We need a battery quadcopter that sprays crops, for contractors and mid-size farms who work small or steep fields. We're a specialist maker and sell through dealers, about 3,000 a year. The dealers do the repairs, so broken parts have to come off with hex keys and ordinary workshop tools. I'd like parts and labour under about €1,900 without the battery.

It carries 16 L of liquid (16 kg) and weighs no more than 21 kg ready to fly with its battery. Loaded hover may take 5.8 kW at most, and should last 10 minutes. The pack is the one our dealers already stock: 14 cells, 51.8 V, 22 Ah, 6 kg, 176 x 232 x 103 mm. Spray output should be at least 2 L/min at 3 bar through standard tips, so that the tank is empty before the battery is. Keep the spray tips 150 mm or more off the ground. The frame itself must take 216 N of lift at each rotor, because dealers will later offer a stronger motor with its own propeller on it.

One person has to pack it down without tools, to fit a space 800 x 800 mm and 600 mm high in a pickup. It will get landed badly: allow for 3 g, level, with a full tank, and the battery must stay put if the same jolt comes from the front or back. It gets hosed down after work, so the electronics need IP65, and everything sees farm chemicals, strong sun and frosty mornings.

---

**What 37 kg asks of the rotors**

Dry craft and liquid make 21 + 16 = 37 kg, so each rotor holds 37 x 9.81 / 4 = 91 N in hover. Three load cases size the structure: 216 N up at each rotor, a 3 g landing (37 x 9.81 x 3 / 4 = 272 N a leg), and 6 x 9.81 x 3 = 177 N from the battery, fore or aft.

The pack stores 22 x 51.8 = 1,140 Wh. Ten minutes at 5.8 kW take 967 Wh, or 85%, so hover power decides the propeller.

**Large, slow propellers**

A 762 mm disc has 0.456 m². The ideal power for 91 N is then about 820 W a rotor, 3.3 kW for four, and 5.8 kW allows an overall efficiency of 56%. Ideal power rises as diameter falls: at 610 mm the same efficiency means 7.2 kW, and 8 minutes from the same 967 Wh. So I take 762 mm. On a 1,362 mm diagonal, neighbouring rotors stand 963 mm apart, with 201 mm between discs.

Each hub sits directly on an outrunner. Hover takes about 3.3 N m at 3,500 rpm, against 3.9 N m rated. At 4,400 rpm, thrust and torque grow by (4,400/3,500)² to 144 N and 5.2 N m, against a 6 N m peak. At 110 rpm/V that speed needs 40 V plus the drop in the windings, which leaves some room for the pack to sag.

The stator and magnet ring are bought without a housing. Two sealed 6901 bearings carry the 12 mm shaft in a die-cast base. The spacer between the inner rings is 0.02 mm shorter than the outer one, so that the end screw preloads the pair. Each spacer may be 0.01 mm off, though, which leaves a gap of 0 to 0.04 mm: the preload has still to be worked out with the bearings' play. The aluminium bell is pressed into the steel magnet ring. In frost it shrinks more than the steel, so retaining compound carries the torque.

**Blades that fold and straighten themselves**

A blade weighs about 62 g with its middle near 154 mm radius, so at 4,400 rpm it pulls 0.062 x 0.154 x 461² = 2.0 kN. This straightens it in flight, and a wave washer gives light friction at rest. Carbon lay-up would be stronger, but the cost aim points to moulded PA6-GF30. The eye is solid. A 9 mm thick boss would leave it 156 mm² through the hole, and the stress beside the hole would peak near 49 MPa at full speed, above the roughly 40 MPa that damp, warm nylon endures. So the boss is 19 mm thick, with a flared foot: the mean stress is 2,000 / 259 mm² = 8 MPa, and the peak falls to about 49 x 156 / 259 = 30 MPa.

**Arms that fold round the body**

Open, the rotor discs span 1,725 mm, so the arms must fold. Folding down fails: the spray rod reaches 261 mm below the arm, and would swing in to about 50 mm from the craft's middle, through the tank. So each arm turns 135° about a vertical pin, all the same way, and lies along one side of a square. The pod clicks into a nylon finger on the next arm's hinge.

Open, a ribbed union nut with an M48 x 2 thread presses the hinge halves face to face. At 216 N the joint carries 216 x 0.342 = 74 N m. As a plain tube through its thread root (4,780 mm³), the PA6-GF30 nut would see 15 MPa, besides what its tightening adds. It takes ten turns to free, which is slow, but needs no tool.

The outer arm is a 40 x 37 mm carbon tube. At the hinge's mouth it bears 216 x 0.312 = 67 N m, or 40 MPa. Even three times that, beside a screw hole, is well below the 300 MPa or more that such a laminate takes. Aluminium of that section would be strong enough too, but adds about 60 g to each outer arm. The inner arm is an octagonal 6061-T6 extrusion, which can't turn in its socket. Where the body grips it, 216 x 0.53 = 115 N m gives about 53 MPa through the screw holes and some 160 at their edges, against a yield strength of 240.

**One moulded body, closed against the hose**

Carbon plates on pillars would need a separate sealed box for the electronics. One PA6-GF30 moulding is floor, walls and four arm sockets at once, and 3,000 a year pays for its four slides. A 2 mm aluminium plate over the sockets ties them together and carries the avionics.

A gasket seals the ASA canopy, rubber collars seal the arms, and split bungs close the arm bores round the leads. A membrane vent lets the body breathe.

**Tank low, battery outside**

A battery inside the body would mean opening a sealed lid every ten minutes. It lies in a tray on the tank instead, under a strap, and slides out to the rear. The tank hangs between the legs. It is rotationally moulded in HDPE: two injected halves would need a long weld, and dearer tools. The inserts sit in blind pockets, so the wall behind them is unbroken. They scatter as the moulding shrinks, hence slots and large holes in what bolts on.

The legs are 18 x 1.5 mm 6061-T6 tube. At the bracket's mouth, 272 N x 0.13 m = 35 N m on 296 mm³ is 119 MPa, half the alloy's yield strength, with no help from the tank. Hinges, brackets and clamps are die-cast in A380, which at 12,000 of each a year suits the cost aim better than milling from solid.

**Liquid and current**

A diaphragm pump gives 5 L/min at 3.5 bar. Four 015 flat-fan tips pass about 0.6 L/min each at 3 bar, 2.4 in all, and empty the tank in under seven minutes. Each tip hangs on a drop rod below a rotor, with an anti-drip valve. The 8 mm hoses run under the arms and bend at the hinges.

Hover draws 5,800 / 51.8 = 112 A. Two 16 mm² leads run from a 300 A anti-spark plug to a distribution board. Each arm has an XT90 plug and two 12 AWG leads, with slack in the tube for the fold. Pump and flow meter have unlike sockets, M12 and M8, so they can't be swapped.

**Building and repairing it**

Board and leads go into the body first. The arms are built complete with motors, pushed into their sockets and screwed. Brackets, legs, the fitted-out tank and skids follow, then avionics plate, canopy, spray rods and propellers, and last the battery. Each blade comes off by one bolt and its nut, and is replaced in a pair matched by weight. A whole arm comes off by its screws, plugs and hose once canopy and plate are off and the nearest leg bracket, whose flange overlaps one of those screws, is slid down its leg.

**Check against the brief**

- 16 L: estimated at 16.5 L without the neck; to be tested by filling.
- 21 kg: estimated at about 19 kg; to be weighed.
- 5.8 kW and 10 minutes: the pack has the energy when new and warm, with 15% left; hover power, and what a cold or worn pack gives, are to be tested.
- Battery pack: met; the stops leave 233 mm for its 232, and the tank's pocket 188 mm for its 176.
- 2 L/min at 3 bar: 2.4 by the tips' rating; hose losses to be tested.
- Tips 150 mm up: met, 192 mm at the lowest point.
- 216 N a rotor: tube and root have margin on paper. The nut with its thread, the body, the castings, the bonded joints and the thin plate, which could buckle, are to be tested.
- Packed size: met, about 690 x 650 mm with blades folded, and 535 mm high.
- One person, no tools: everything folds by hand, at ten turns an arm; the effort is to be tested.
- 3 g landing: leg tubes have margin; brackets, tank clamps, the tank's inserts, the skids with their joints and the screws in the body are to be tested.
- Battery under 3 g: the stops see about 74 MPa; to be tested with the strap.
- IP65, chemicals, sun and frost: to be tested.
- Ordinary tools: met for blades, legs and arms at their screws; bonded hinge joints are replaced as units.
- 3,000 a year: the processes suit it; cycle times and the number of moulds are to be worked out.
- €1,900: not costed yet; parts and labour must be priced before release. Moulded blades and body, die-cast hinges and sawn tubes serve it.

Weak spots: full thrust is only 4 x 144 / 363 = 1.6 times the loaded weight, so control in gusts with a full tank has to be proved in flight. The stress beside the blade's hole peaks near 30 MPa at full speed, against the roughly 40 MPa that damp, warm nylon endures, but both figures are estimates. A blade that breaks there is thrown and brings the craft down, so blades need a fatigue test before release and perhaps a set life. A lost rotor can't be flown out, there is no obstacle sensor, and in flight the rotors can be stopped only by radio. The flight controller is therefore set to land the craft by itself when the radio link drops, and this has to be tested before release. Both stay open. A parachute has no time to open at spraying height, so people must be kept well clear; the buyer has yet to be asked whether to add an obstacle sensor, within the mass and cost limits.

design.py (build123d, millimetres) builds the pieces and their assembly, and ends with product, the parts list, where each made piece names the folder of its shop programs. Its other words: bodies: what moves as one, the first standing still; joins: how the copies of a body hold; joints: a tree, each at 0 in the pose drawn; stops: copies that meet at the end of a range; followers: pushed along until they touch; cables: drawn only; order: each copy with the way it comes from, and how far; show: about six seconds of the product at work; slings: cloth or cord fast to two bodies; limbs: a latch, tab or flap that bends as part of its piece; carries: the load of its use; yearly: how many are made in a year; spec: the ratings, loads, sizes and flows of such a product; drives: what moves each axis; tools: tool points with their payload; balances: it walks, flies, swims or balances; tolerances: datums, sizes and fits that matter, by piece. Part 1 of 4:

FILE: design.py
"""Four-rotor crop spraying drone with a 16 L tank. Front is +y; the status lamp at the rear faces -y."""
from functools import cache
from itertools import pairwise
from math import atan2, cos, degrees, radians, sin, tan

from build123d import *


# Layout. An arm's frame has x outward along the tube, and its origin on the craft's axis.
WHEELBASE = 1362
ARM_Z = 453
ARM_ANGLES = (45, 135, 225, 315)  # front right, front left, rear left, rear right
CLOCKWISE = (0, 2)  # the other diagonal has mirrored blades and turns anticlockwise, so that the torques cancel
PITCH = {2.5: 0.45, 3: 0.5, 4: 0.7, 5: 0.8}
CLEAR = {3: 3.4, 4: 4.5}

# Body, about the arms' plane
BODY_PLAN = ((56, 168), (134, 90), (123, 0), (134, -90), (56, -168))
RIM, KNEE, FLOOR = 27, -24, -37
BODY_WALL, BODY_DRAFT, FLOOR_INSET = 3, 2, 13
BODY_FILLET, BOSS_FILLET = BODY_WALL / 2, 0.8  # where floor, walls and tunnels meet inside, and at the feet of bosses and saddle
VENTS, VENT_PITCH = 9, 9
TUNNEL_END, TUNNEL_TOP, TUNNEL_WINDOW, POCKET_FILLET = 98, 21.6, 26, 1
CANOPY_SCREWS = [(sx * x, sy * y) for x, y in ((64, 135), (118, 60)) for sx in (1, -1) for sy in (1, -1)]
BOARD_SCREWS = [(sx * 20, sy * 44) for sx in (1, -1) for sy in (1, -1)]
BOARD_Z, BOARD_SIZE, BOARD_T = -27, 116, 2.4
ARM_PINS, SMALL_PINS, SMALL_Y = 33, 49, 12
TERMINAL_X, TERMINAL_Y, TERMINAL, TERMINAL_PINS = 46, 10, (16, 15), (6, 2.54, 1.5)  # width and height; rows, pitch and hole of its pins
LUG_T, LUG_END, LUG_AXIS = 1.6, 25, 5
XT90, XT90_PITCH, XT30 = (20.9, 10.3, 12.5), 10.9, (10.2, 5.2, 7.5)  # the sockets' standard width, height and depth of engagement
MAIN_LEAD, GROMMET_AT, GROMMET_HOLE, TWIN = 8, (98, -14), 22, 4.5  # the battery's pair runs side by side
LEAD_AXIS = BOARD_Z + BOARD_T + TERMINAL[1] + LUG_AXIS  # the height of that pair at its lugs, where the guard clamps it on a saddle of the body
GUARD_SCREWS, GUARD_WALL, GUARD_HIGH, LEAD_BITE = ((73.8, 13), (73.8, -27.5)), 2.6, 9, 0.4
GUARD_RIB, LUG_PLAY = ((37, 0), (53.5, 0), (72, -6.9)), 0.3  # the rib runs between the terminals, then between the lugs
PANEL_SOCKETS, PANEL_LENGTH, PANEL_BACK = ((-99, -15), (-99, 15)), 17, 8  # for pump and flow meter
PUMP_THREAD, METER_THREAD = 12, 8  # M12 x 1 T-coded and M8 x 1, so that neither plug fits the other's socket
BODY_VENT, VENT_D = (0, 100), 12
INSERT_HOLE, INSERT_LENGTH = 4, 6  # M3 heat-set insert
CAMERA_Z, CAMERA_SCREWS, CAMERA_LEAD, LAMP_SPACING = 7, (-20, 20), 10, 64
STATUS_Z, STATUS_HOLE, STATUS_HALF = 18, 11, ((10.5, 6.5), (6, -6.5))
DECK_QUARTER, DECK_T = ((22, 116), (54, 84), (91, 121), (121, 91), (82, 52)), 2
SPIGOT_X, SPIGOT_D = 129, 14
DECK_WINDOWS = [(54, 54), (-54, 54), (-54, -54), (54, -54)]
DECK_WINDOW, DAMPING_T, PORT_HIGH, PEDESTAL = 14, 3, 8, 20
PLUG_WIDTHS = {"Signal plug": 7, "Controller supply plug": 14, "Radio supply plug": 10}  # none latches in another's socket
# place on the avionics plate, size, and each socket with the way it looks and, unless that is a signal plug, its plug
MODULES = {"Flight controller": ((0, 0, DAMPING_T), (54, 72, 16), [(19, 36, 90), (-19, 36, 90), (-19, -36, -90), (19, -36, -90), (-27, 24, 180, "Controller supply plug"), (27, 28, 0), (0, -36, -90), (0, 36, 90)]),
           "Power module": ((-58, -18, 0), (34, 46, 15), [(0, 23, 90, "Controller supply plug"), (-8, -23, -90, "Radio supply plug")]),
           "Radio": ((58, -15, 0), (34, 52, 13), [(-6, 26, 90), (8, 26, 90), (8, -26, -90, "Radio supply plug")]),
           "Bus hub": ((0, -88, 0), (56, 36, 13), [(28, 0, 0), (0, -18, -90), (-28, 6, 180), (-28, -6, 180)]), "Satellite receiver": ((0, 90, PEDESTAL), (50, 50, 13, 24), [])}

# Canopy, about its rim
GASKET_GAP, GASKET_T, GASKET_WIDTH = 1, 1.5, 3.2
CANOPY_WALL, CANOPY_LEAN, CROWN, ARCH_R = 2.2, 8, 49, 441
SPINE = ((49, 0), (67, 13))  # half width and drop below the crown
PANEL_SLOPE, PANEL_DROPS = 0.24, (7, 10, 12.5)  # at the spine: front panels, rear panels, rear wings
PANEL_STEP, WING_CREASE = ((62, -27, 39), (114, 1, 28)), ((87, -130, 12), (121, -15, 23))
CANOPY_FILLET = CANOPY_WALL / 2  # inside, under the roof's edges
CANOPY_GATE = (14, 1.1)  # width and height of a flat for the gate on the front rim
WELL_FLOOR, WELL_D, CANOPY_HOLE = 3, (6.8, 8), 4  # well and hole let each screw lie 0.5 off, as the two mouldings shrink apart

# Arm root and hinge; the hinge's pieces lie about the pivot's plane
ROOT_AF, ROOT_WALL, ROOT_RIB, ROOT_START = 36, 2, 4, 101
ROOT_PLAY, ROOT_LEAD_IN, ROOT_FILLET = 0.25, 150.5, 1  # in the body's socket, whose round corners stay within the play
SEAL_SEAT, COLLAR_LIP = (39.8, 152), (40.2, 154)  # across flats and inner end of the socket's mouth, and of the collar's lip, which it squeezes on the root by a quarter
ROOT_SCREWS = (115, 143)
BUNG_X = 154  # outboard of the screws, so that their threads are on the dry side
BUNG_T, ARM_LEADS = 8, ((-5.5, 4.5), (0, 4.5), (5.5, 3))  # y and diameter of plus, minus and signal
COLLAR_X, COLLAR_D, COLLAR_T = 157.5, 50, 8
HINGE_X, PIVOT_Y, PIVOT_D, FOLD = 314, 26, 6, 135
SOCKET_MOUTH, SOCKET_AF, PLATE_BACK, PLATE_FRONT = -71, 43, -12, -7
SOCKET_PLAY = (1.6, 0.4)  # across flats at mouth and floor; it takes the root as extruded, and gap-filling epoxy fills the rest
HINGE_SCREWS, HINGE_PLUG, PLUG_D = (-51, -21), -36, 8
FORK, FORK_ROOT, FORK_R, EAR_TOP, EAR_R, LEAF_ROOT, FORK_STOCK = 19.5, 15.5, 3.5, 26, 7, 17.5, 0.4
PIVOT_BUSH, BUSH_FLANGE = (8, 6), (12, 1)  # diameter and length of each
LEAF_TOP = FORK - BUSH_FLANGE[1] - 0.05
SPLIT, LINK_Y, BARREL_R, BARREL_END = 25, 14.5, 22.85, 55
SHUT_OFF, LINK_GAP = 3, 0.7  # the lean of faces where die shuts on die, and the room between the barrel's link and the base's nose
LOCK_D, LOCK_PITCH, LOCK_TURNS, LOCK_SHOULDER = 48, 2, 10, 7.5
LOCK_RELIEF = (45, 4)  # diameter and width; the sleeve's thread runs out into it, and has 2.5 mm left to draw up when its shoulder seats
LOCK_THREAD = LOCK_SHOULDER + LOCK_RELIEF[1]
DRAG_RING, DRAG_X, DRAG_GROOVE = (42.5, 1.5), 49, (42.7, 2)  # the O-ring that keeps the sleeve from shaking loose; it passes under the crests of the sleeve's thread
DRAG_SEAT, DRAG_SEAT_X, DRAG_LEAD_IN = 45.3, 44, 15  # the sleeve's bore over that ring, where it begins, and the angle of the cone that leads the greased ring in
SLEEVE_MOUTH, SLEEVE_THREAD, SLEEVE_END, SLEEVE_RIBS = 8, (10, 27), 70, 14
CLIP_SCREWS, CLIP_HOLE, CLIP_T, FINGER_LIFT = ((-23, 21), (-24.5, -15)), 3.2, 11, 5
CLIP_X = PLATE_FRONT + CLIP_T / 2
CREST, CATCH_DEPTH, RAMP_HIGH, RAMP_ANGLES = (-51.4, -53), 2, 4, (55, 28)  # the finger's crest lies between these y; the slopes of its holding face and its lead-in
PIN_HEAD, PIN_SOCKET, PIN_GRIP, PIN_THREAD, PIN_BLANK = (11, 3), (4, 2.2), 50, 10, 4.48
TUBE_D, TUBE_WALL, TUBE_START, GLUE_LINE = 40, 1.5, SPLIT + 2, 0.1
LINER_BORE, LINER_LENGTH, LINER_FLARE = 28, 30, 2.5
TUBE_SCREW_X, TUBE_SCREW_R, SUNK_HEAD = 39, 22.2, 6.72  # four M3 ISO 10642 under the sleeve
HOSE_D, HOSE_Z, HOSE_CLIPS, BAND_WIDTH = 8, -28, (219, 462), 5

# Motor pod, about the rotor's axis on the tube's level
MOTOR_X = WHEELBASE / 2
POD_R, GATE_FLAT, POD_BOTTOM, POD_DECK, POD_TOP = 43, 42.85, -14, 5.5, 9
CLAMP_MOUTH, CLAMP_FLOOR, CLAMP_R, CLAMP_SLIT, CLAMP_BORE, LEAD_IN = -92, -48, 22.5, -62, TUBE_D + 0.1, 0.5
CLAMP_EARS, CLAMP_SCREW_Y, CLAMP_EAR, LOCATING_SCREWS, LOCATING_TOP = (-84, -72), 25.5, 7, (-82, -62), 24.5
LOCATING_CUP = (8.4, 2)  # each locating screw's head lies in a raised cup: its bore and depth
BEARING = (12, 24, 6)  # 6901
JOURNAL, BEARING_SEAT = BEARING[0] + 0.01, BEARING[1] - 0.015  # m5 and M7; they take 0.017 out of a C3 bearing's play
BEARING_ZS, TOWER_D, TOWER_TOP = (2, 28), 30, 36
SPACER_LENGTH, PRELOAD = BEARING_ZS[1] - BEARING_ZS[0] - BEARING[2], 0.02  # the shaft's screw closes this gap, and so preloads the pair
OUTER_SPACER, INNER_SPACER, END_WASHER = (21, 23.8, SPACER_LENGTH), (12.2, 15.6, SPACER_LENGTH - PRELOAD), (5.3, 15, 2)  # bore, outside, length
SPACER_BAND = 0.01  # plus or minus, on each spacer's length between its two faced ends
STATOR_Z, STACK_Z, STATOR_D, STACK, SLOTS, POLES = 13, 15, 78, 18, 36, 40
STATOR_SCREWS = [(19.5 * cos(radians(a)), 19.5 * sin(radians(a))) for a in (0, 120, 240)]
COVER_SCREWS = [(36 * cos(radians(a)), 36 * sin(radians(a))) for a in (0, 120, 240)]
COVER_D, COVER_FLAT, COVER_T, FINS, FIN_HIGH, BOOT_SCREWS = 79, 39.35, 2.5, 9, 7, (-17, 17)
CATCH_R, CATCH_SPAN, CATCH_T, CATCH_HIGH = 23.4, (-14.5, 7), 3, 10.3  # the rib across the fins that the next hinge's finger holds
BOOT_BOSS = (5.6, 3)  # the boot's screws clamp on these; its flange is squeezed 0.5
PHASE_HOLE, LAMP_HOLE = (22, 22, 13), (-46, 0, 5.5)  # x, y and diameter
PHASE_PINS, PIN_D, PIN_FOOT = [(PHASE_HOLE[0] + 3.2 * cos(radians(a)), PHASE_HOLE[1] + 3.2 * sin(radians(a))) for a in (0, 120, 240)], 4, -2
PHASE_KEY, PIN_NOSE, PIN_FUNNEL = (15, 15, 3), 1, 0.5  # x, y and diameter of the socket's key; pins and funnels find each other from 1.5 mm off
GUIDES, GUIDE_D, GUIDE_HIGH, GUIDE_PLAY = [(36.5 * cos(radians(a)), 36.5 * sin(radians(a))) for a in (90, 300)], 3.8, 13, 0.2  # the cover's posts fit one way, and enter 5 mm ahead of the pins
CONTROLLER_PEGS, PEG_HIGH, PEG_PLAY = ((22, -14, 4), (-22, 14, 3)), 2.5, 0.25  # x, y and diameter
CONTROLLER_Z, LAMP_PORT = POD_BOTTOM + COVER_T, (-29, 10.5, -4)
YOKE_BORE, YOKE_BOTTOM, BELL_UNDER, BELL_SEAM, BELL_EDGE, BELL_CONE = 83, 10.5, 38, 38.5, 43, 46
NOSE_R, SKIRT_R = 7.8, 39.3
FAN_WAYS, FAN_WIDTH, FAN_FROM, FAN_TOP = 12, 10, 27, 41  # channels under the bell throw air out at the seam, and draw it up through the windings
HUB_Z, HUB_R = 52, 20
SHAFT_END, SHAFT_HEAD, SHAFT_PILOT, SHAFT_THREAD = BEARING_ZS[0] + 0.5, (16, 2), (8, 2.5), 11.5  # the end stays clear of the washer with the narrowest bearings

# Propeller
PROP_D, BLADE_PIVOT, BLADE_ROOT, BLADE_EYE, BLADE_HOLE = 762, 42, 6, 32, 10.15  # the root is wide and flat, so that its gate can pack it
BLADE_HEEL, BLADE_BOSS = (3, 18.4), (18, 19)  # how far the eye's round end and the gate's flat lie behind the pivot; diameter and height of the boss round the hole
BLADE_FLARE = ((3.5, 0), (1.6, 1.3), (0.5, 3.3))  # how far the boss's foot spreads, at heights above the root's face
BLADE_BOLT, BLADE_WASHER = 5.2, (10.2, BLADE_BOSS[0], 0.5)
BLADE_SPRING, SPRING_STRIP, SPRING_FREE, SPRING_WAVES = (10.5, BLADE_BOSS[0], 1), 0.3, 1.4, 3  # a wave washer under the blade: bore, outside and fitted height
HUB_PLATE_T, HUB_GAP, HUB_SPACER = 3, BLADE_SPRING[2] + BLADE_BOSS[1] + 2 * BLADE_WASHER[2], (45, 23)
BUSH = (5.1, 10, HUB_GAP)  # the nut seats the plates on it, so the spring alone sets the friction: 90 N, 0.3 N m
HUB_PLAN, HUB_CORNER = ((16, 12), (52, 10)), 7
HUB_SCREWS = [(sx * 11, sy * 7) for sx in (1, -1) for sy in (1, -1)]
HUB_SLOT = (21, 31, 5)  # from, to, width
BLADE_Z = HUB_Z + HUB_PLATE_T + (HUB_GAP + BLADE_SPRING[2]) / 2
BLADE_TIP = PROP_D / 2 - BLADE_PIVOT
# span, leading edge y and z, trailing edge y and z, thickness, thickness at the edges
BLADE_ROWS = ((13, -16, 0, 16, 0, 5.9, 5.5), (24, -15, 1.3, 17, -0.3, 5.9, 5), (38, -14.5, 4, 23, -3.5, 5.8, 3), (58, -15, 7.5, 31, -8, 5.2, 1.2), (83, -16, 9.5, 34, -7.5, 4.7, 1),
              (120, -15, 9.5, 32, -5.5, 4.3, 1), (160, -14, 8, 29.5, -4, 4, 1), (210, -12, 6, 25, -3, 3.5, 1), (260, -10.5, 3.5, 20, -2.5, 3, 1),
              (300, -9, 1.5, 16, -3, 2.6, 1), (322, -8, 0.5, 13.5, -3, 2.3, 1), (333, -6.5, 0, 11, -3, 2, 1), (BLADE_TIP, -2.5, -1, 6.5, -2.5, 1.5, 1))
BLADE_SECTIONS, BLADE_SWING = 34, (-108, 108)

# Drop rod, on the pod's levels
BOOT_FLANGE, BOOT_END, ROD_D, ROD_WALL, ROD_TOP, ROD_END = 3.5, -76, 14, 1, -40, -196
ROD_PORT = (-88, 24, 7)  # middle, length and width of the hose's slot
NOZZLE_TOP, VALVE_Z, NOZZLE_CAP = -181, -212, (-232, -252)
NOZZLE_SCREW, ROD_HOLE = -187, 3.2  # the set screw's tip stands in the rod's hole
UNION_AT, UNION_SLOPE, DROP_HOSE_D = (-31, 0, -57), 48, 6

# Landing gear; a leg's frame has z along the leg, and its origin on the skid
SKID_X, SKID_LENGTH, FOAM_D, FOAM_FROM, FOAM_TO = 249, 486, 36, 84, 249
LEG_Y, LEG_D, LEG_WALL, LEG_SPLAY, LEG_FOOT = 60, 18, 1.5, 20.5, 9.5
LEG_LENGTH = (ARM_Z + FLOOR - FOAM_D / 2) / cos(radians(LEG_SPLAY))
LEG_TOP_X = SKID_X - LEG_LENGTH * sin(radians(LEG_SPLAY))
COLLAR_R, EAR_X, EAR_Y, SLIT, LEG_BORE = 12.5, 14.5, 7, 2, LEG_D + 0.07
BRACKET_LENGTH, BRACKET_EARS, BRACKET_T = 55, (-33, -47), 4
BRACKET_SCREWS = ((-33, 0), (-5, 22), (-5, -22))
CLAMP_AT, TANK_CLAMP_LENGTH, TANK_CLAMP_EARS = 234, 30, (-7, 7)
CLAMP_PIN = (4, 24)  # sets the clamp's height and bearing on the leg
MOUNT_Z, MOUNT_SIZE, MOUNT_SCREWS, MOUNT_T, MOUNT_FLANGE = 231, (52, 22), (-18, 18), 4, (14, 2)  # the foot bears on the inserts' flanges
MOUNT_HOLE = 6.2  # for M5, with room for the scatter of the tank's inserts
TEE_HALF_LENGTH, TEE_TOP, TEE_GAP, TEE_EARS, TEE_EAR_T, TEE_CROSS, TEE_BOSS = 22, 42, 0.5, ((-15.5, 35), (15.5, 35)), 6.5, (0, 20), 14.5
NUT_POCKET = (5.7, 2)  # across flats and depth, for M3
TIE_AT = 311

# Tank, about the floor. A facet is a point and its outward normal, on the right-hand side.
TANK_WALL, TANK_R, POCKET_R = 3, 8, 6
TANK_TOP, SHOULDER, TRAY, BELLY, TAIL, NOSE, WAIST = 304, 291, 280, 82, -178, 302, 140
FLANK_X, FLANK_Z, FLANK_LEAN = 163, 205, 1 / 4  # the ridge of the bulge between the legs, and the lean of the wall above it
FILLER_TILT, FILLER_BREAK, FILLER_Y = 8, 168, 228
TANK_FACETS = (((0, 0, TANK_TOP), (0, 0, 1)), ((122, 0, SHOULDER), (5, 0, 4)), ((FLANK_X, 0, FLANK_Z), (1, 0, FLANK_LEAN)), ((FLANK_X, 0, FLANK_Z), (12, 0, -1)),
               ((151, -112, 0), (4, -1, 0)), ((145, 145, 0), (5, 1, 0)), ((0, TAIL, 0), (0, -1, 0)), ((151, -112, 0), (4, -5, 0)), ((0, TAIL, 194), (0, -1, -1)), ((149, -114, 192), (45, -53, -49)),
               ((0, 0, BELLY), (0, 0, -1)), ((144, 140, 200), (46, 42, -58)), ((0, NOSE, 260), (0, 1, -1)), ((0, 242, 198), (0, 2, -3)),
               ((0, NOSE, 0), (0, 1, 0)), ((0, FILLER_BREAK, TANK_TOP), (0, tan(radians(FILLER_TILT)), 1)), ((145, 150, 0), (2, 1, 0)), ((118, 140, 298), (8, 3.4, 4)), ((0, TAIL, TRAY - 4), (0, -1, 1)))
CHEEKS, NOSE_SIDE = (((145, 145, 232), (-6, -7, -3.4)), ((145, 145, 232), (-1, -2, 0))), ((95, 170, 0), (-5, -1, 0))  # the hollows beside the nose
TICKS, TICK_X, TICK = (193, 212, 230, 249, 267), 104, (11, 2.4, 0.6)  # 7 to 15 L; length, diameter and depth
PUMP_Z, PUMP_Y, PORT_Y, PORT_Z = 112, -100, -12, 71
PUMP_PORT, METER_PORT, PORT_DEPTH, FEED_D, RISER_OFF = 34, 24, 8, 12, 7
MANIFOLD_X, MANIFOLD_Z, TEE_PORT, FLOOR_CLIP_X = 134, 408, 19, 70
GRIP = 0.08  # the interference of bought sockets, plugs and inserts
PUMP_SCREWS = [(x, PUMP_Y + y) for x in (-26, 26) for y in (22, 58)]
FOOT_HOLE, M4_WASHER = 5.5, (4.3, 9, 0.8)  # the holes in the feet of pump and flow meter take up the scatter of the tank's inserts; ISO 7089
METER_X, METER_SCREWS = 62, (-21, 21)
OUTLET_Y, OUTLET_HOLE, OUTLET_Z = 46, 25, 51
OUTLET_FLOOR, OUTLET_PORT, OUTLET_RING = -13.2, -22, (27, 1.5)
SMALL_INSERT, LARGE_INSERT, INSERT_DEPTH, INSERT_POCKET, DOME_FLARE = 7, 10, 10.5, 11, 0.6
NOSE_GROOVE = (54, 268, 4, 1.5)  # half length, height, radius and depth
FILLER_HOLE, NECK_D, NECK_PITCH, NECK_BORE, NECK_FLANGE, NECK_THREAD, NECK_TOP = 102, 106, 3, 96, (57, 3.5), (9, 19), 24.4
NECK_GROOVE = 51.4  # keeps the tether's ring under the thread
CAP_R, CAP_MOUTH, CAP_THREAD, CAP_CEILING, CAP_TOP, CAP_FLUTES = 56.5, 6, (9.5, 19.5), 26, 29, 10
SEAL = (95, 103.2, 2)
BATTERY, BATTERY_Y = (176, 232, 103), 4
BATTERY_PAD, BATTERY_PAD_X = (16, 200, 2.5), 77
TRAY_T, TRAY_PLAN = 2.5, ((86, 116), (86, -105), (63, -105), (58, -141), (24, -141), (20, -166))
BUFFER, BUFFER_AT, STOP_X, STOP_R, STOP_CORNER = (10, 3), (79, 17), (68, 86), TRAY_T, 3  # the pack lies between four bent-up stops, against two rubber buffers
STOPS = ((1, BATTERY[1] / 2 + BATTERY_Y + BUFFER[1], 23), (-1, BATTERY[1] / 2 - BATTERY_Y + 1, 16))  # front or rear, distance of the inner face, height
TRAY_SCREWS = [(x, y) for x in (-45, 45) for y in (-85, 85)]
TRAY_SCREW_SLOT = (8, 5)  # length and width; each points at the plate's middle, so that the tank's shrinkage leaves the plate centred
TRAY_SLOTS = [(x, -127, 16, 5) for x in (-36, -24, -12, 0, 12, 24, 36)] + [(x, y, 50, 16) for x in (-24, 0, 24) for y in (-55, 55)]  # x, y, length, width
TRAY_HOLES = ((49, -127, 8), (10, -155, 4))  # x to either side, y and diameter
BATTERY_Z, PLUG_AT = TRAY + TRAY_T + BATTERY_PAD[2], (100, -98, 366)

LEVEL = Location((0, 0, 0), (0, LEG_SPLAY, 0))  # the horizontal, in a leg's frame
FILLER = Location((0, FILLER_Y, TANK_TOP - (FILLER_Y - FILLER_BREAK) * tan(radians(FILLER_TILT))), (-FILLER_TILT, 0, 0))
UP, DOWN, CUT = (0, 0, 1), (0, 0, -1), Mode.SUBTRACT


def slope(angle):
    return tan(radians(angle))


def seat(point, normal=UP):
    """The place of a fastener whose head bears at point and looks along normal."""
    return Plane(point, z_dir=normal).location


def mirrored(half):
    """The whole of an outline that is symmetric about x = 0."""
    return [*half, *((-x, y) for x, y in reversed(half))]


def inset(points, by):
    """The corners of a clockwise outline, moved inward."""
    moved = []
    for before, here, after in zip(points[-1:] + points[:-1], points, points[1:] + points[:1]):
        a, b = ((Vector(q) - Vector(p)).normalized().cross(Vector(UP)) for p, q in ((before, here), (here, after)))
        moved.append(tuple(Vector(here) + (a + b) * by / (1 + a.dot(b)))[:2])
    return moved


def outline(points, plane=Plane.XY, r=0):
    with BuildSketch(plane) as sketch:
        Polygon(*points, align=None)
        if r:
            fillet(sketch.vertices(), r)
    return sketch.sketch


def octagon(across, x, r=0):
    with BuildSketch(Plane.YZ.offset(x)) as sketch:
        RegularPolygon(across / 2, 8, major_radius=False, rotation=22.5)
        if r:
            fillet(sketch.vertices(), r)
    return sketch.sketch


def turned(profile, mode=Mode.ADD):
    """Revolves (radius, z) about z."""
    revolve(outline(profile, Plane.XZ), Axis.Z, mode=mode)


def turned_x(profile, mode=Mode.ADD):
    """Revolves (radius, x) about x."""
    revolve(outline([(x, r) for r, x in profile], Plane.XZ), Axis.X, mode=mode)


def round_bar(d, start, end, d_end=None):
    way = Vector(end) - Vector(start)
    plane = Plane(start, z_dir=way)
    return Solid.make_cone(d / 2, d_end / 2, way.length, plane) if d_end else Solid.make_cylinder(d / 2, way.length, plane)


def peg(d, start, end, d_end=None, mode=Mode.ADD):
    """A cylinder or cone from start to end."""
    add(round_bar(d, start, end, d_end), mode=mode)


def pegs(points, d, low, high, d_end=None, mode=Mode.ADD):
    """Upright pegs, from one height to another, at each (x, y)."""
    add([round_bar(d, (x, y, low), (x, y, high), d_end) for x, y in points], mode=mode)


def wall_holes(holes, depth):
    """Holes through a wall; each is a place on its face, and a diameter."""
    add([place * round_bar(d, (0, 0, 0.5), (0, 0, -depth)) for place, d in holes], mode=CUT)


def block(x0, x1, y0, y1, z0, z1, mode=Mode.ADD):
    add(Solid.make_box(x1 - x0, y1 - y0, z1 - z0, Plane((x0, y0, z0))), mode=mode)


def faceted(facets, r, grow=0):
    """The convex body behind the facets, its edges rounded to r, grown all round."""
    with BuildPart() as body:
        Box(1400, 1400, 1400)
        for point, normal in facets:
            normal = Vector(normal).normalized()
            split(bisect_by=Plane(Vector(point) - normal * r, z_dir=normal), keep=Keep.BOTTOM)
        offset(amount=r + grow, kind=Kind.ARC)
    return body.part


def creases(room, mouth):
    """The edges of a room at which two faces meet at an angle, but for those at the height of its mouth."""
    normals = {}
    for face in room.faces():
        for edge in face.edges():
            normals.setdefault(edge, []).append(face.normal_at(edge @ 0.5))
    turns = {edge: sides[0] - sides[-1] for edge, sides in normals.items() if abs((edge @ 0.5).Z - mouth) > 0.1}
    return {edge: turn.normalized() for edge, turn in turns.items() if turn.length > 0.2}


def ridges(room, mouth):
    """A room's convex creases, which are the inside corners of the walls round it."""
    return [edge for edge, turn in creases(room, mouth).items() if not room.is_inside(edge @ 0.5 + turn * 0.05)]


def flipped(facets):
    return [((-x, y, z), (-u, v, w)) for (x, y, z), (u, v, w) in facets]


def both_sides(facets):
    return [*facets, *flipped([facet for facet in facets if facet[1][0]])]


# ---------------------------------------------------------------- body and canopy

def body_plan(by, z, r):
    return outline(inset(mirrored(BODY_PLAN), by), Plane.XY.offset(z), r)


def end_wall(side, z):
    """The outside of the body's front (1) or rear (-1) wall at height z."""
    y = BODY_PLAN[0][1] - (RIM - z) * slope(BODY_DRAFT)
    return Plane((0, side * y, z), x_dir=(-side, 0, 0), z_dir=(0, side, -slope(BODY_DRAFT))).location


def tub(wall):
    knee = KNEE + wall * 0.4
    with BuildPart() as form:
        loft([body_plan(FLOOR_INSET + wall * 0.4, FLOOR + wall, 5 - wall), body_plan(wall + (RIM - knee) * slope(BODY_DRAFT), knee, 5 - wall), body_plan(wall, RIM, 5 - wall)], ruled=True)
    return form.part


def socket_core():
    """The room for an arm root, with the cable window in its stop and the seal's seat in its mouth."""
    across, floor = SEAL_SEAT
    with BuildPart() as seal_seat:
        loft([octagon(across - 0.05, floor), octagon(across + 1.5, floor + 80)])
        fillet(edges().group_by(Axis.X)[0] + edges().group_by(Axis.X)[1], ROOT_FILLET)
    with BuildPart() as core:
        loft([octagon(ROOT_AF + ROOT_PLAY, ROOT_START), octagon(ROOT_AF + 2.5, ROOT_START + 120)])
        roof = [(0, (ROOT_AF + ROOT_PLAY) / 2), (ROOT_LEAD_IN, (ROOT_AF + ROOT_PLAY) / 2), (floor, ROOT_AF / 2 + 0.55)]
        extrude(outline([*roof, *((x, -z) for x, z in reversed(roof))], Plane.XZ), 30, both=True, mode=Mode.INTERSECT)  # roof and floor grip the root, and have no draft
        fillet([edge for edge in edges() if edge.bounding_box().size.X > 1], ROOT_FILLET)
        add(seal_seat.part)
        peg(TUNNEL_WINDOW - 0.4, (TUNNEL_END - 2, 0, 0), (ROOT_START, 0, 0), TUNNEL_WINDOW)
    return core.part


LEG_BOSSES = [(sx * (LEG_TOP_X + x), sy * LEG_Y + y) for x, y in BRACKET_SCREWS for sx in (1, -1) for sy in (1, -1)]
# place, diameter
BODY_HOLES = [*((seat((x, y, FLOOR), DOWN), d) for (x, y), d in ((GROMMET_AT, GROMMET_HOLE), (BODY_VENT, VENT_D), *zip(PANEL_SOCKETS, (PUMP_THREAD + 0.2, METER_THREAD + 0.2)))),
              *((end_wall(1, CAMERA_Z) * Pos(x, 0), CLEAR[3]) for x in CAMERA_SCREWS), (end_wall(1, CAMERA_Z), CAMERA_LEAD), (end_wall(-1, STATUS_Z), STATUS_HOLE),
              *((Rot(0, 0, a) * seat((x, 0, way * TUNNEL_TOP), (0, 0, way)), CLEAR[4]) for a in ARM_ANGLES for x in ROOT_SCREWS for way in (1, -1))]


MAIN_YS = (GROMMET_AT[1] - TWIN, GROMMET_AT[1] + TWIN)
# plus and minus; each lug looks toward its hole in the grommet
LUG_SEATS = [Plane((TERMINAL_X, y, LEAD_AXIS - LUG_AXIS), x_dir=(GROMMET_AT[0] - TERMINAL_X, side - y, 0), z_dir=UP).location for y, side in zip((-TERMINAL_Y, TERMINAL_Y), MAIN_YS)]


def rib(start, end, thick, z, high):
    """A drafted wall with round ends, from height z upward, or downward if high is negative."""
    with BuildPart() as wall:
        with BuildSketch(Plane.XY.offset(z)):
            SlotCenterPoint((Vector(start) + Vector(end)) / 2, end, thick)
        extrude(amount=high, taper=0.6)
    return wall.part


def lead_notches():
    """Saddle and guard bite the battery's leads right behind the lugs, which can't pass the notches."""
    return [lug * round_bar(MAIN_LEAD - 2 * LEAD_BITE, (LUG_END, 0, LUG_AXIS), (LUG_END + 10, 0, LUG_AXIS)) for lug in LUG_SEATS]


def make_body(machined=True):
    hanging = [(x, y) for x, y in LEG_BOSSES if abs(y) > LEG_Y + 1]  # these lie in the pockets
    with BuildPart() as tunnel:
        extrude(outline(mirrored([(9, TUNNEL_TOP), (TUNNEL_TOP, 9), (22.4, FLOOR)]), Plane.YZ.offset(TUNNEL_END - 2)), 70, dir=(1, 0, 0))
        split(bisect_by=Plane((TUNNEL_END, 0, 0), z_dir=(1, 0, -slope(1))))
    with BuildPart() as room:
        add(tub(BODY_WALL))
        with PolarLocations(0, 4, ARM_ANGLES[0]):
            add(tunnel.part, mode=CUT)
        fillet(ridges(room.part, RIM), BODY_FILLET)
        pegs(CANOPY_SCREWS, 10.2, FLOOR, RIM, 8, CUT)
        pegs(BOARD_SCREWS, 8.8, FLOOR, BOARD_Z, 8.4, CUT)
        pegs([point for point in LEG_BOSSES if point not in hanging], 9, FLOOR, -20, 8.4, CUT)
        pegs(GUARD_SCREWS, 9, FLOOR, LEAD_AXIS, 8, CUT)
        add(rib(*GUARD_SCREWS, GUARD_WALL + 0.6, FLOOR, LEAD_AXIS - FLOOR), mode=CUT)
        fillet([edge for edge in ridges(room.part, RIM) if edge.length > BODY_WALL], BOSS_FILLET)
    with BuildPart() as pocket:  # under each tunnel
        extrude(outline(mirrored([(9, -TUNNEL_TOP), (16, -14.6), (18.8, -14.6), (19.3, FLOOR - 1)]), Plane.YZ.offset(ROOT_START - 2)), 60, dir=(1, 0, 0))
        split(bisect_by=Plane((ROOT_START, 0, -20), z_dir=(1, 0, -slope(1))))
        split(bisect_by=Plane((152, 0, -20), z_dir=(-1, 0, -slope(1))))
        fillet(ridges(pocket.part, FLOOR - 1), POCKET_FILLET)
    knee = BODY_PLAN[0][1] - (RIM - KNEE) * slope(BODY_DRAFT)
    with BuildPart() as flutes:  # down the chamfer under nose and tail
        with BuildSketch(Plane((0, knee, KNEE), x_dir=(-1, 0, 0), z_dir=(0, BODY_PLAN[0][1] - FLOOR_INSET - knee, FLOOR - KNEE)).offset(-6)):
            with GridLocations(VENT_PITCH, 0, VENTS, 1):
                Polygon(*mirrored([(1, -1), (3, 1)]), align=None)
        extrude(amount=30)
    with BuildPart() as body:
        add(tub(0))
        add(room.part, mode=CUT)
        add(lead_notches(), mode=CUT)
        with PolarLocations(SPIGOT_X, 4, ARM_ANGLES[0]):
            peg(SPIGOT_D, (0, 0, TUNNEL_TOP), (0, 0, TUNNEL_TOP + DECK_T + 0.5), SPIGOT_D - 0.1)
            peg(SPIGOT_D - 6.2, (0, 0, TUNNEL_TOP), (0, 0, TUNNEL_TOP + DECK_T + 0.5), SPIGOT_D - 6, CUT)
        with PolarLocations(0, 4, ARM_ANGLES[0]):
            add(pocket.part, mode=CUT)
        pegs(hanging, 8.4, FLOOR, -12, 9.2)
        with PolarLocations(0, 4, ARM_ANGLES[0]):
            add(socket_core(), mode=CUT)
        pegs(LEG_BOSSES, 3.7, FLOOR, -23, 3.4, CUT)
        pegs(CANOPY_SCREWS, 6.2, FLOOR, RIM - 10, 4.2, CUT)
        pegs(CANOPY_SCREWS, INSERT_HOLE, RIM - INSERT_LENGTH - 1.5, RIM, mode=CUT)
        pegs(BOARD_SCREWS, INSERT_HOLE, BOARD_Z - INSERT_LENGTH - 1.5, BOARD_Z, mode=CUT)
        pegs(GUARD_SCREWS, 4.8, FLOOR, LEAD_AXIS - 10, 4.2, CUT)
        pegs(GUARD_SCREWS, INSERT_HOLE, LEAD_AXIS - INSERT_LENGTH - 1.5, LEAD_AXIS, mode=CUT)
        with Locations(Rot(0, 0, 0), Rot(0, 0, 180)):
            add(flutes.part.solids(), mode=CUT)
        if machined:
            wall_holes(BODY_HOLES, BODY_WALL + 1.5)
    return body.part


def arched(half, sink):
    """A roof that arches fore and aft; half lists half widths and drops below the crown."""
    axis = Axis((0, 0, CROWN - ARCH_R), (1, 0, 0))
    section = mirrored([*((x, CROWN - drop - sink) for x, drop in half), (half[-1][0], -60)])
    with BuildPart() as roof:
        revolve(outline(section, Plane.XZ).rotate(axis, -28), axis, 56)
    return roof.part


def canopy_form(wall):
    def panel(drop, edge=()):
        with BuildPart() as form:
            add(arched([(x, drop + (x - PANEL_STEP[0][0]) * PANEL_SLOPE) for x in (45, 150)], wall * 1.03))
            for side in (1, -1) if edge else ():
                start, end = (Vector(side * x, y, z) for x, y, z in edge)
                along = (end - start).normalized()
                lean = along.cross(Vector(UP)).normalized() * side + Vector(UP)
                normal = (lean - along * lean.dot(along)).normalized()
                split(bisect_by=Plane(start - normal * wall, z_dir=normal), keep=Keep.BOTTOM)
        return form.part

    with BuildPart() as plan:
        loft([body_plan(wall, 0, 5 - wall), body_plan(wall + 60 * slope(CANOPY_LEAN), 60, 5 - wall)], ruled=True)
    with BuildPart() as form:
        add(arched([(x - wall * 0.3, drop) for x, drop in SPINE], wall))
        add(panel(PANEL_DROPS[0], PANEL_STEP))
        add(panel(PANEL_DROPS[1], WING_CREASE))
        add(panel(PANEL_DROPS[2]))
        add(plan.part, mode=Mode.INTERSECT)
    return form.part


def make_canopy():
    with BuildPart() as room:
        add(canopy_form(CANOPY_WALL))
        fillet([edge for edge in creases(room.part, 0) if edge.bounding_box().min.Z > 0.1], CANOPY_FILLET)
        pegs(CANOPY_SCREWS, 10, -GASKET_GAP, CROWN, 12, CUT)
    with BuildPart() as canopy:
        add(canopy_form(0))
        add(room.part, mode=CUT)
        block(-CANOPY_GATE[0] / 2, CANOPY_GATE[0] / 2, BODY_PLAN[0][1] - 1, BODY_PLAN[0][1] - 0.02, 0, CANOPY_GATE[1])
        pegs(CANOPY_SCREWS, 8, -GASKET_GAP, 1, 8.2)
        pegs(CANOPY_SCREWS, WELL_D[0], WELL_FLOOR, CROWN, WELL_D[1], CUT)
        pegs(CANOPY_SCREWS, CANOPY_HOLE, -GASKET_GAP, WELL_FLOOR, mode=CUT)
    return canopy.part


def make_canopy_gasket():
    with BuildPart() as gasket:
        extrude(body_plan(0, 0, 5), GASKET_T, dir=UP)
        extrude(body_plan(GASKET_WIDTH, 0, 2), GASKET_T, dir=UP, mode=CUT)
    return gasket.part


def make_status_lens():
    stem = STATUS_HOLE / 2 - 0.05
    with BuildPart() as lens:
        extrude(outline(mirrored(STATUS_HALF)[::-1], r=2.5), 2.4, taper=15)
        turned([(3.75, 0), (stem, 0), (stem, -2.8), (3.9, -2.8)])
    return lens.part


def make_distribution_board():
    with BuildPart() as board:
        with BuildSketch():
            RegularPolygon(BOARD_SIZE / 2, 8, major_radius=False, rotation=22.5)
            with Locations(*BOARD_SCREWS):
                Circle(1.6, mode=CUT)
            with PolarLocations(ARM_PINS, 4, ARM_ANGLES[0]):
                with GridLocations(0, XT90_PITCH, 1, 2):
                    Circle(1.9, mode=CUT)
            with Locations((-SMALL_PINS, SMALL_Y), (-SMALL_PINS, -SMALL_Y)):
                with GridLocations(0, 5, 1, 2):
                    Circle(0.95, mode=CUT)
            rows, pitch, hole = TERMINAL_PINS
            with Locations((TERMINAL_X, TERMINAL_Y), (TERMINAL_X, -TERMINAL_Y)):
                with GridLocations(pitch, pitch, rows, rows):
                    Circle(hole / 2, mode=CUT)
        extrude(amount=BOARD_T)
    return board.part


def make_terminal_guard():
    """Its rib parts plus from minus; rib and fences keep each lug from turning, and its bridge clamps the leads."""
    top, off, end = LEAD_AXIS + GUARD_HIGH, LUG_AXIS + LUG_PLAY + GUARD_WALL / 2, GUARD_RIB[-1][0]
    with BuildPart() as walls:
        for start, stop in pairwise(GUARD_RIB):
            add(rib(start, stop, GUARD_WALL, top, BOARD_Z + BOARD_T + 1 - top))
        for lug, side in zip(LUG_SEATS, (-off, off)):
            start, stop = (tuple((lug * Pos(x, side)).position)[:2] for x in (LUG_END - 11, LUG_END + 4))
            add(rib(start, stop, GUARD_WALL, top, -GUARD_HIGH - LUG_AXIS))
        split(bisect_by=Plane((end, 0, LEAD_AXIS), z_dir=(1, 0, -slope(2))), keep=Keep.BOTTOM)
    with BuildPart() as guard:
        add(rib(*GUARD_SCREWS, GUARD_WALL + 1.2, top, -GUARD_HIGH))
        add(walls.part)
        pegs(GUARD_SCREWS, 7.8, top, LEAD_AXIS, 7.5)
        pegs(GUARD_SCREWS, CLEAR[3], top, LEAD_AXIS, CLEAR[3] + 0.2, CUT)
        add(lead_notches(), mode=CUT)
    return guard.part


def make_avionics_plate():
    """It lies over the spigots of the four arm sockets, and takes the thrust's push across the top of the body."""
    with BuildPart() as plate:
        with BuildSketch():
            Polygon(*mirrored([*DECK_QUARTER, *((x, -y) for x, y in reversed(DECK_QUARTER))]), align=None)
            fillet(vertices(), 8)
            for x, d in ((SPIGOT_X, SPIGOT_D + 0.6), *((x, CLEAR[4] + 0.3) for x in ROOT_SCREWS)):
                with PolarLocations(x, 4, ARM_ANGLES[0]):
                    Circle(d / 2, mode=CUT)
            with Locations(*DECK_WINDOWS):
                Circle(DECK_WINDOW / 2, mode=CUT)
        extrude(amount=DECK_T)
    return plate.part


# ---------------------------------------------------------------- arm

ROOT_END = HINGE_X + PLATE_BACK
AROUND = ((0, 0, 1), (0, 0, -1), (0, 1, 0), (0, -1, 0))
ROOT_HOLES = [(x, way) for x in ROOT_SCREWS for way in AROUND[:2]] + [(HINGE_X + x, way) for x in HINGE_SCREWS for way in AROUND]


def root_section():
    """The extrusion's outline and its bore, which is thickened behind the four screwed flats."""
    outer, inner, rib = ROOT_AF / 2, ROOT_AF / 2 - ROOT_WALL, ROOT_AF / 2 - ROOT_RIB
    eighth = ([(outer, outer * slope(22.5))], [(rib, 4.5), (inner - 0.8, inner * slope(22.5) + 0.8)])
    quarters = [points + [(y, x) for x, y in reversed(points)] for points in eighth]
    return [[turn(x, y) for turn in (lambda x, y: (x, y), lambda x, y: (-y, x), lambda x, y: (-x, -y), lambda x, y: (y, -x)) for x, y in points] for points in quarters]


def make_arm_root():
    outer, bore = root_section()
    with BuildPart() as root:
        with BuildSketch(Plane.YZ.offset(ROOT_START)):
            Polygon(*outer, align=None)
            Polygon(*bore, align=None, mode=CUT)
        extrude(amount=ROOT_END - ROOT_START)
        for x, way in ROOT_HOLES:
            peg(4, (x, 0, 0), Vector(x, 0, 0) + Vector(way) * ROOT_AF, mode=CUT)
    return root.part


def make_root_bung():
    """One of two like halves that close round the three leads, plugs and all, and seal the body from the arm."""
    with BuildPart() as bung:
        with BuildSketch(Plane.YZ.offset(-BUNG_T / 2)):
            Polygon(*inset(root_section()[1], 0.3), align=None)
            for y, d in ARM_LEADS:
                with Locations((y, 0)):
                    Circle(d / 2 - 0.1, mode=CUT)
            split(bisect_by=Plane.XZ, keep=Keep.BOTTOM)
        extrude(amount=BUNG_T)
    return bung.part


def make_root_collar():
    """Its lip goes into the socket's mouth, and seals between body and root."""
    across, end = COLLAR_LIP[0], COLLAR_LIP[1] - COLLAR_X
    with BuildPart() as collar:
        turned_x([(0, -1), (COLLAR_D / 2, -1), (COLLAR_D / 2, COLLAR_T), (0, COLLAR_T)])
        fillet(edges().sort_by(Axis.X)[-1], 3)
        split(bisect_by=Plane((0, 0, 0), z_dir=(1, 0, -slope(BODY_DRAFT))))
        loft([octagon(across - 1.4, end), octagon(across, end + 1), octagon(across, 2)], ruled=True)
        extrude(octagon(ROOT_AF - 0.8, end), COLLAR_T - end, mode=CUT)
    return collar.part


def socket_flat(x):
    """Half the hinge socket's width over its drafted flats."""
    return SOCKET_AF / 2 + (x - SOCKET_MOUTH) * slope(0.7)


def make_hinge_base(machined=True):
    r, gap = LOCK_D / 2, FORK - FORK_STOCK
    with BuildPart() as ears:
        with BuildSketch(Plane.XY.offset(-EAR_TOP)):
            Polygon((PLATE_FRONT, -9), (0, -8), (0, PIVOT_Y + EAR_R), (PLATE_FRONT, PIVOT_Y + EAR_R + 0.2), align=None)
            with Locations((0, PIVOT_Y)):
                Circle(EAR_R - 0.02)
        extrude(amount=2 * EAR_TOP)
        section = [(PLATE_FRONT, gap), (EAR_R, gap + 0.3), (EAR_R, EAR_TOP - 0.15), (PLATE_FRONT, EAR_TOP)]
        extrude([*outline(section, Plane.XZ).faces(), *outline([(x, -z) for x, z in section], Plane.XZ).faces()], 50, both=True, mode=Mode.INTERSECT)
    with BuildPart() as nose:  # open on the pivot's side, for the barrel's link
        turned_x([(0, PLATE_FRONT), (r + 0.6, PLATE_FRONT), (r + 0.25, SPLIT), (0, SPLIT)])
        extrude(outline([(PLATE_FRONT, LINK_Y - 0.5), (SPLIT, LINK_Y - SPLIT * slope(SHUT_OFF) - LINK_GAP), (SPLIT, -30), (PLATE_FRONT, -30)]), 30, both=True, mode=Mode.INTERSECT)
        add(ears.part)
        peg(38, (PLATE_FRONT, 0, 0), (SPLIT, 0, 0), 38.7, CUT)
    with BuildPart() as base:
        loft([octagon(SOCKET_AF, SOCKET_MOUTH, 8), octagon(2 * socket_flat(PLATE_BACK), PLATE_BACK, 8)])
        plate = [(PIVOT_Y + EAR_R + 0.2, EAR_TOP), (PIVOT_Y + EAR_R + 0.2, -EAR_TOP), (-28, -EAR_TOP), (-28, EAR_TOP)]
        loft([outline(plate, Plane.YZ.offset(PLATE_FRONT)), outline(inset(plate, 0.2), Plane.YZ.offset(PLATE_BACK))])
        add(nose.part)
        loft([octagon(ROOT_AF + SOCKET_PLAY[0], SOCKET_MOUTH), octagon(ROOT_AF + SOCKET_PLAY[1], PLATE_BACK)], mode=CUT)
        peg(28.5, (PLATE_BACK, 0, 0), (PLATE_FRONT, 0, 0), 28, CUT)
        if machined:
            relief = LOCK_RELIEF[0] / 2
            turned_x([(relief, LOCK_SHOULDER), (relief, LOCK_THREAD), (r, LOCK_THREAD), (r, SPLIT - 1.3), (r - 1.3, SPLIT), (r + 2, SPLIT), (r + 2, LOCK_SHOULDER)], CUT)
            extrude(outline([(FORK_ROOT, -FORK), (45, -FORK), (45, FORK), (FORK_ROOT, FORK)], Plane.YZ.offset(PLATE_FRONT), FORK_R), 2 * EAR_R + 1, dir=(1, 0, 0), mode=CUT)
            peg(PIVOT_D, (0, PIVOT_Y, -30), (0, PIVOT_Y, 30), mode=CUT)
            for x in HINGE_SCREWS:
                peg(CLEAR[4], (x, 0, -30), (x, 0, 30), mode=CUT)
                peg(CLEAR[4], (x, -30, 0), (x, 30, 0), mode=CUT)
            peg(PLUG_D, (HINGE_PLUG, 0, 0), (HINGE_PLUG, 0, 30), mode=CUT)
            for y, z in CLIP_SCREWS:
                peg(CLIP_HOLE, (PLATE_BACK, y, z), (PLATE_FRONT, y, z), mode=CUT)
    return base.part


def nose_room():
    """What the barrel leaves open beside its link, for the base's nose."""
    with BuildPart() as room:
        extrude(outline([(0, LINK_Y), (SPLIT, LINK_Y - SPLIT * slope(SHUT_OFF)), (SPLIT, -50), (0, -50)]), 50, both=True)
    return room.part


TUBE_SCREWS = [seat(Vector(TUBE_SCREW_X, 0, 0) + Vector(way) * TUBE_SCREW_R, way) for way in AROUND]

def make_hinge_barrel(machined=True):
    r, leaf_r, neck, top = TUBE_D / 2, 6.5, 5.5, LEAF_TOP + FORK_STOCK
    with BuildPart() as comb:  # three leaves on a web
        sections = [outline(mirrored([(0.01, high), (7, high - 0.25), (7, low + 0.25), (0.01, low)]), Plane.XZ) for low, high in ((11, top), (-3, 3), (-top, -11))]
        extrude([section.face() for section in sections], 50, both=True)
        extrude(outline([(0, 22), (7, 21.8), (7, 0), (-7, 0), (-7, 21.8)]), 12, both=True)
    with BuildPart() as leaves:
        with BuildSketch(Plane.XY.offset(-FORK)):
            Polygon((0, LINK_Y), (0, 10), (neck, 10), (neck, PIVOT_Y), (-neck, PIVOT_Y), (-3.5, LINK_Y + 1), align=None)
            with Locations((0, PIVOT_Y)):
                Circle(leaf_r)
        extrude(amount=2 * FORK)
        add(comb.part, mode=Mode.INTERSECT)
    with BuildPart() as barrel:
        turned_x([(0, 0), (BARREL_R, 0), (BARREL_R - BARREL_END * slope(0.55), BARREL_END), (0, BARREL_END)])
        add(leaves.part)
        turned_x([(0, SPLIT), (18.3, SPLIT), (18.4, TUBE_START), (r - 0.7, TUBE_START), (r - 0.35, BARREL_END), (0, BARREL_END)], CUT)
        add(nose_room(), mode=CUT)
        if machined:
            turned_x([(0, TUBE_START), (r + GLUE_LINE, TUBE_START), (r + GLUE_LINE, BARREL_END - 0.3), (r + GLUE_LINE + 0.3, BARREL_END), (0, BARREL_END)], CUT)
            floor, half = DRAG_GROOVE[0] / 2, DRAG_GROOVE[1] / 2
            turned_x([(floor, DRAG_X - half), (floor, DRAG_X + half), (BARREL_R, DRAG_X + half), (BARREL_R, DRAG_X - half)], CUT)
            for low, high in ((LEAF_TOP, FORK), (-FORK, -LEAF_TOP)):
                block(-8, 8, LEAF_ROOT, 40, low, high, CUT)
            peg(PIVOT_BUSH[0], (0, PIVOT_Y, -30), (0, PIVOT_Y, 30), mode=CUT)
            wall_holes([(place, CLEAR[3]) for place in TUBE_SCREWS], 3)
            add([place * round_bar(SUNK_HEAD + 1, (0, 0, 0.5), (0, 0, (CLEAR[3] - SUNK_HEAD) / 2), CLEAR[3]) for place in TUBE_SCREWS], mode=CUT)
    return barrel.part


LOCK_MINOR = LOCK_D - 1.08 * LOCK_PITCH
SLEEVE_BORE = [(LOCK_MINOR / 2, DRAG_SEAT_X - (LOCK_MINOR - DRAG_SEAT) / 2 / slope(DRAG_LEAD_IN)), (DRAG_SEAT / 2, DRAG_SEAT_X), (DRAG_SEAT / 2, BARREL_END)]


def make_lock_sleeve(machined=True):
    """A union nut: it screws onto the base's nose, and its shoulder draws the barrel against the nose's face."""
    (start, end), r, core = SLEEVE_THREAD, LOCK_D / 2, LOCK_MINOR / 2
    with BuildPart() as sleeve:
        turned_x([(0, SLEEVE_MOUTH), (26.7, SLEEVE_MOUTH), (26.2, BARREL_END - 1), (23.6, 63), (23.4, SLEEVE_END - 1), (22.6, SLEEVE_END), (0, SLEEVE_END)])
        for k in range(SLEEVE_RIBS):
            y, z = cos(radians(k * 360 / SLEEVE_RIBS)), sin(radians(k * 360 / SLEEVE_RIBS))
            peg(4.4, (SLEEVE_MOUTH, 25.3 * y, 25.3 * z), (45, 25.3 * y, 25.3 * z), 2.9)
        turned_x([(0, SLEEVE_MOUTH), (r + 0.9, SLEEVE_MOUTH), (r + 0.7, start), (core - 0.15, start), (core - 0.6, BARREL_END), (20.45, BARREL_END), (20.3, SLEEVE_END), (0, SLEEVE_END)], CUT)
        if machined:  # the thread is cut after moulding
            turned_x([(0, start), (r, start), (r, end), (core, end), *SLEEVE_BORE, (0, BARREL_END)], CUT)
    return sleeve.part


def make_pivot_pin():
    (head, high), r = PIN_HEAD, PIVOT_D / 2 - 0.02
    with BuildPart() as pin:
        turned([(0, high), (head / 2 - 1.5, high), (head / 2, high - 1.5), (head / 2, 0), (r, 0), (r, 1 - PIN_GRIP), (PIN_BLANK / 2, -PIN_GRIP),
                (PIN_BLANK / 2, -PIN_GRIP - PITCH[5]), (2.5, -PIN_GRIP - PITCH[5]), (2.5, -PIN_GRIP - PIN_THREAD), (0, -PIN_GRIP - PIN_THREAD)])
        with BuildSketch(Plane.XY.offset(high)):
            RegularPolygon(PIN_SOCKET[0] / 2, 6, major_radius=False)
        extrude(amount=-PIN_SOCKET[1], mode=CUT)
    return pin.part


def make_arm_clip():
    """The neighbour's folded pod stops against the back. The rib under its cover rides up the finger's lead-in, bends it down 2 mm, and drops in behind the crest."""
    crest = POD_BOTTOM - CATCH_HIGH + CATCH_DEPTH
    low, valley, tip = crest - RAMP_HIGH, CREST[0] + RAMP_HIGH / slope(RAMP_ANGLES[0]), CREST[1] - RAMP_HIGH / slope(RAMP_ANGLES[1])
    finger = [(-28.4, -24.4), (-29, -26), (-30.6, -27), (-33, -27.2), (valley, low), (CREST[0], crest), (CREST[1], crest), (tip, low),
              (tip + 0.7, low - 1.4), (CREST[1] + 0.2, crest - 2.2), (valley - 1, low - 2), (-32, -30.5), (-28, -29.6), (-25.1, -26.5)]
    back = [(-25.1, 26), (-28.6, 26), (-28.6, 6), (-30, 3), (-30, -10), (-28.4, -14), *finger, (-25.1, -13), (-26.4, -10), (-26.4, 3), (-25.1, 6)]
    with BuildPart() as clip:
        loft([outline(inset(back, by), Plane.YZ.offset(CLIP_X + x)) for x, by in ((-CLIP_T / 2, -0.07), (0, 0), (CLIP_T / 2, -0.07))], ruled=True)
        for y, z in CLIP_SCREWS:
            for way in (1, -1):
                peg(6.8, (CLIP_X, y, z), (CLIP_X + way * CLIP_T / 2, y, z), 6.6)
            peg(2.5, (PLATE_FRONT, y, z), (PLATE_FRONT + CLIP_T, y, z), 2.25, CUT)
    return clip.part


TUBE_LENGTH = MOTOR_X + CLAMP_FLOOR - HINGE_X - TUBE_START


def make_arm_tube():
    """Stock carbon tube, which its maker cuts to length and drills."""
    with BuildPart() as tube:
        with BuildSketch(Plane.YZ):
            Circle(TUBE_D / 2)
            Circle(TUBE_D / 2 - TUBE_WALL, mode=CUT)
        extrude(amount=TUBE_LENGTH)
        for x in LOCATING_SCREWS:
            peg(4.2, (TUBE_LENGTH - CLAMP_FLOOR + x, 0, 0), (TUBE_LENGTH - CLAMP_FLOOR + x, 0, TUBE_D), mode=CUT)
        wall_holes([(Pos(-TUBE_START, 0, 0) * place, 3.1) for place in TUBE_SCREWS], 5)
    return tube.part


LINER_D = TUBE_D - 2 * (TUBE_WALL + GLUE_LINE)


def make_tube_liner():
    """Bonded into the tube's hinge end: it backs the wall, takes the barrel's screws and leads the cables in over its flare."""
    bore, r = LINER_BORE / 2, LINER_D / 2
    with BuildPart() as liner:
        turned_x([(bore + LINER_FLARE, 0), (r - LEAD_IN, 0), (r, LEAD_IN), (r, LINER_LENGTH), (bore, LINER_LENGTH), (bore, LINER_FLARE)])
        wall_holes([(Pos(-TUBE_START, 0, 0) * place, 3) for place in TUBE_SCREWS], 10)
    return liner.part


def hose_clip(band, bore):
    with BuildPart() as clip:
        extrude(band, BAND_WIDTH)
        block(0, BAND_WIDTH, -3, 3, HOSE_Z, -10)
        peg(HOSE_D + 4, (0, 0, HOSE_Z), (BAND_WIDTH, 0, HOSE_Z))
        extrude(bore, BAND_WIDTH, mode=CUT)
        peg(HOSE_D, (0, 0, HOSE_Z), (BAND_WIDTH, 0, HOSE_Z), mode=CUT)
        block(0, BAND_WIDTH, -2.5, 2.5, HOSE_Z - HOSE_D, HOSE_Z, CUT)
    return clip.part


def make_tube_clip():
    return hose_clip(Plane.YZ * Circle(TUBE_D / 2 + 1.5), Plane.YZ * Circle(TUBE_D / 2 - 0.5))


def make_root_clip():
    return hose_clip(octagon(ROOT_AF + 3, 0, 3), octagon(ROOT_AF - 0.8, 0))


# ---------------------------------------------------------------- motor pod and propeller

CLAMP_SCREWS = [(x, side * CLAMP_SCREW_Y) for x in CLAMP_EARS for side in (1, -1)]


def clamp_core():
    """The cored bore of the tube clamp, with its two slits and the window for the leads."""
    with BuildPart() as core:
        peg(35, (CLAMP_FLOOR, 0, 0), (CLAMP_FLOOR + 3.5, 0, 0), 34.6)
        split(bisect_by=Plane((CLAMP_FLOOR, 0, POD_DECK - 0.5), z_dir=(slope(2), 0, 1)), keep=Keep.BOTTOM)
        loft([outline(mirrored([(w, 4 + w - 13), (w, 2 - w)]), Plane.YZ.offset(x), 3) for x, w in ((CLAMP_FLOOR, 13), (-34, 12.5))])
        peg(TUBE_D - 0.5, (CLAMP_MOUTH, 0, 0), (CLAMP_FLOOR, 0, 0), TUBE_D - 1.75)
        extrude(outline([(CLAMP_MOUTH, 1.3), (CLAMP_SLIT, 0.8), (CLAMP_SLIT, -0.8), (CLAMP_MOUTH, -1.3)], Plane.XZ), 34, both=True)
    return core.part
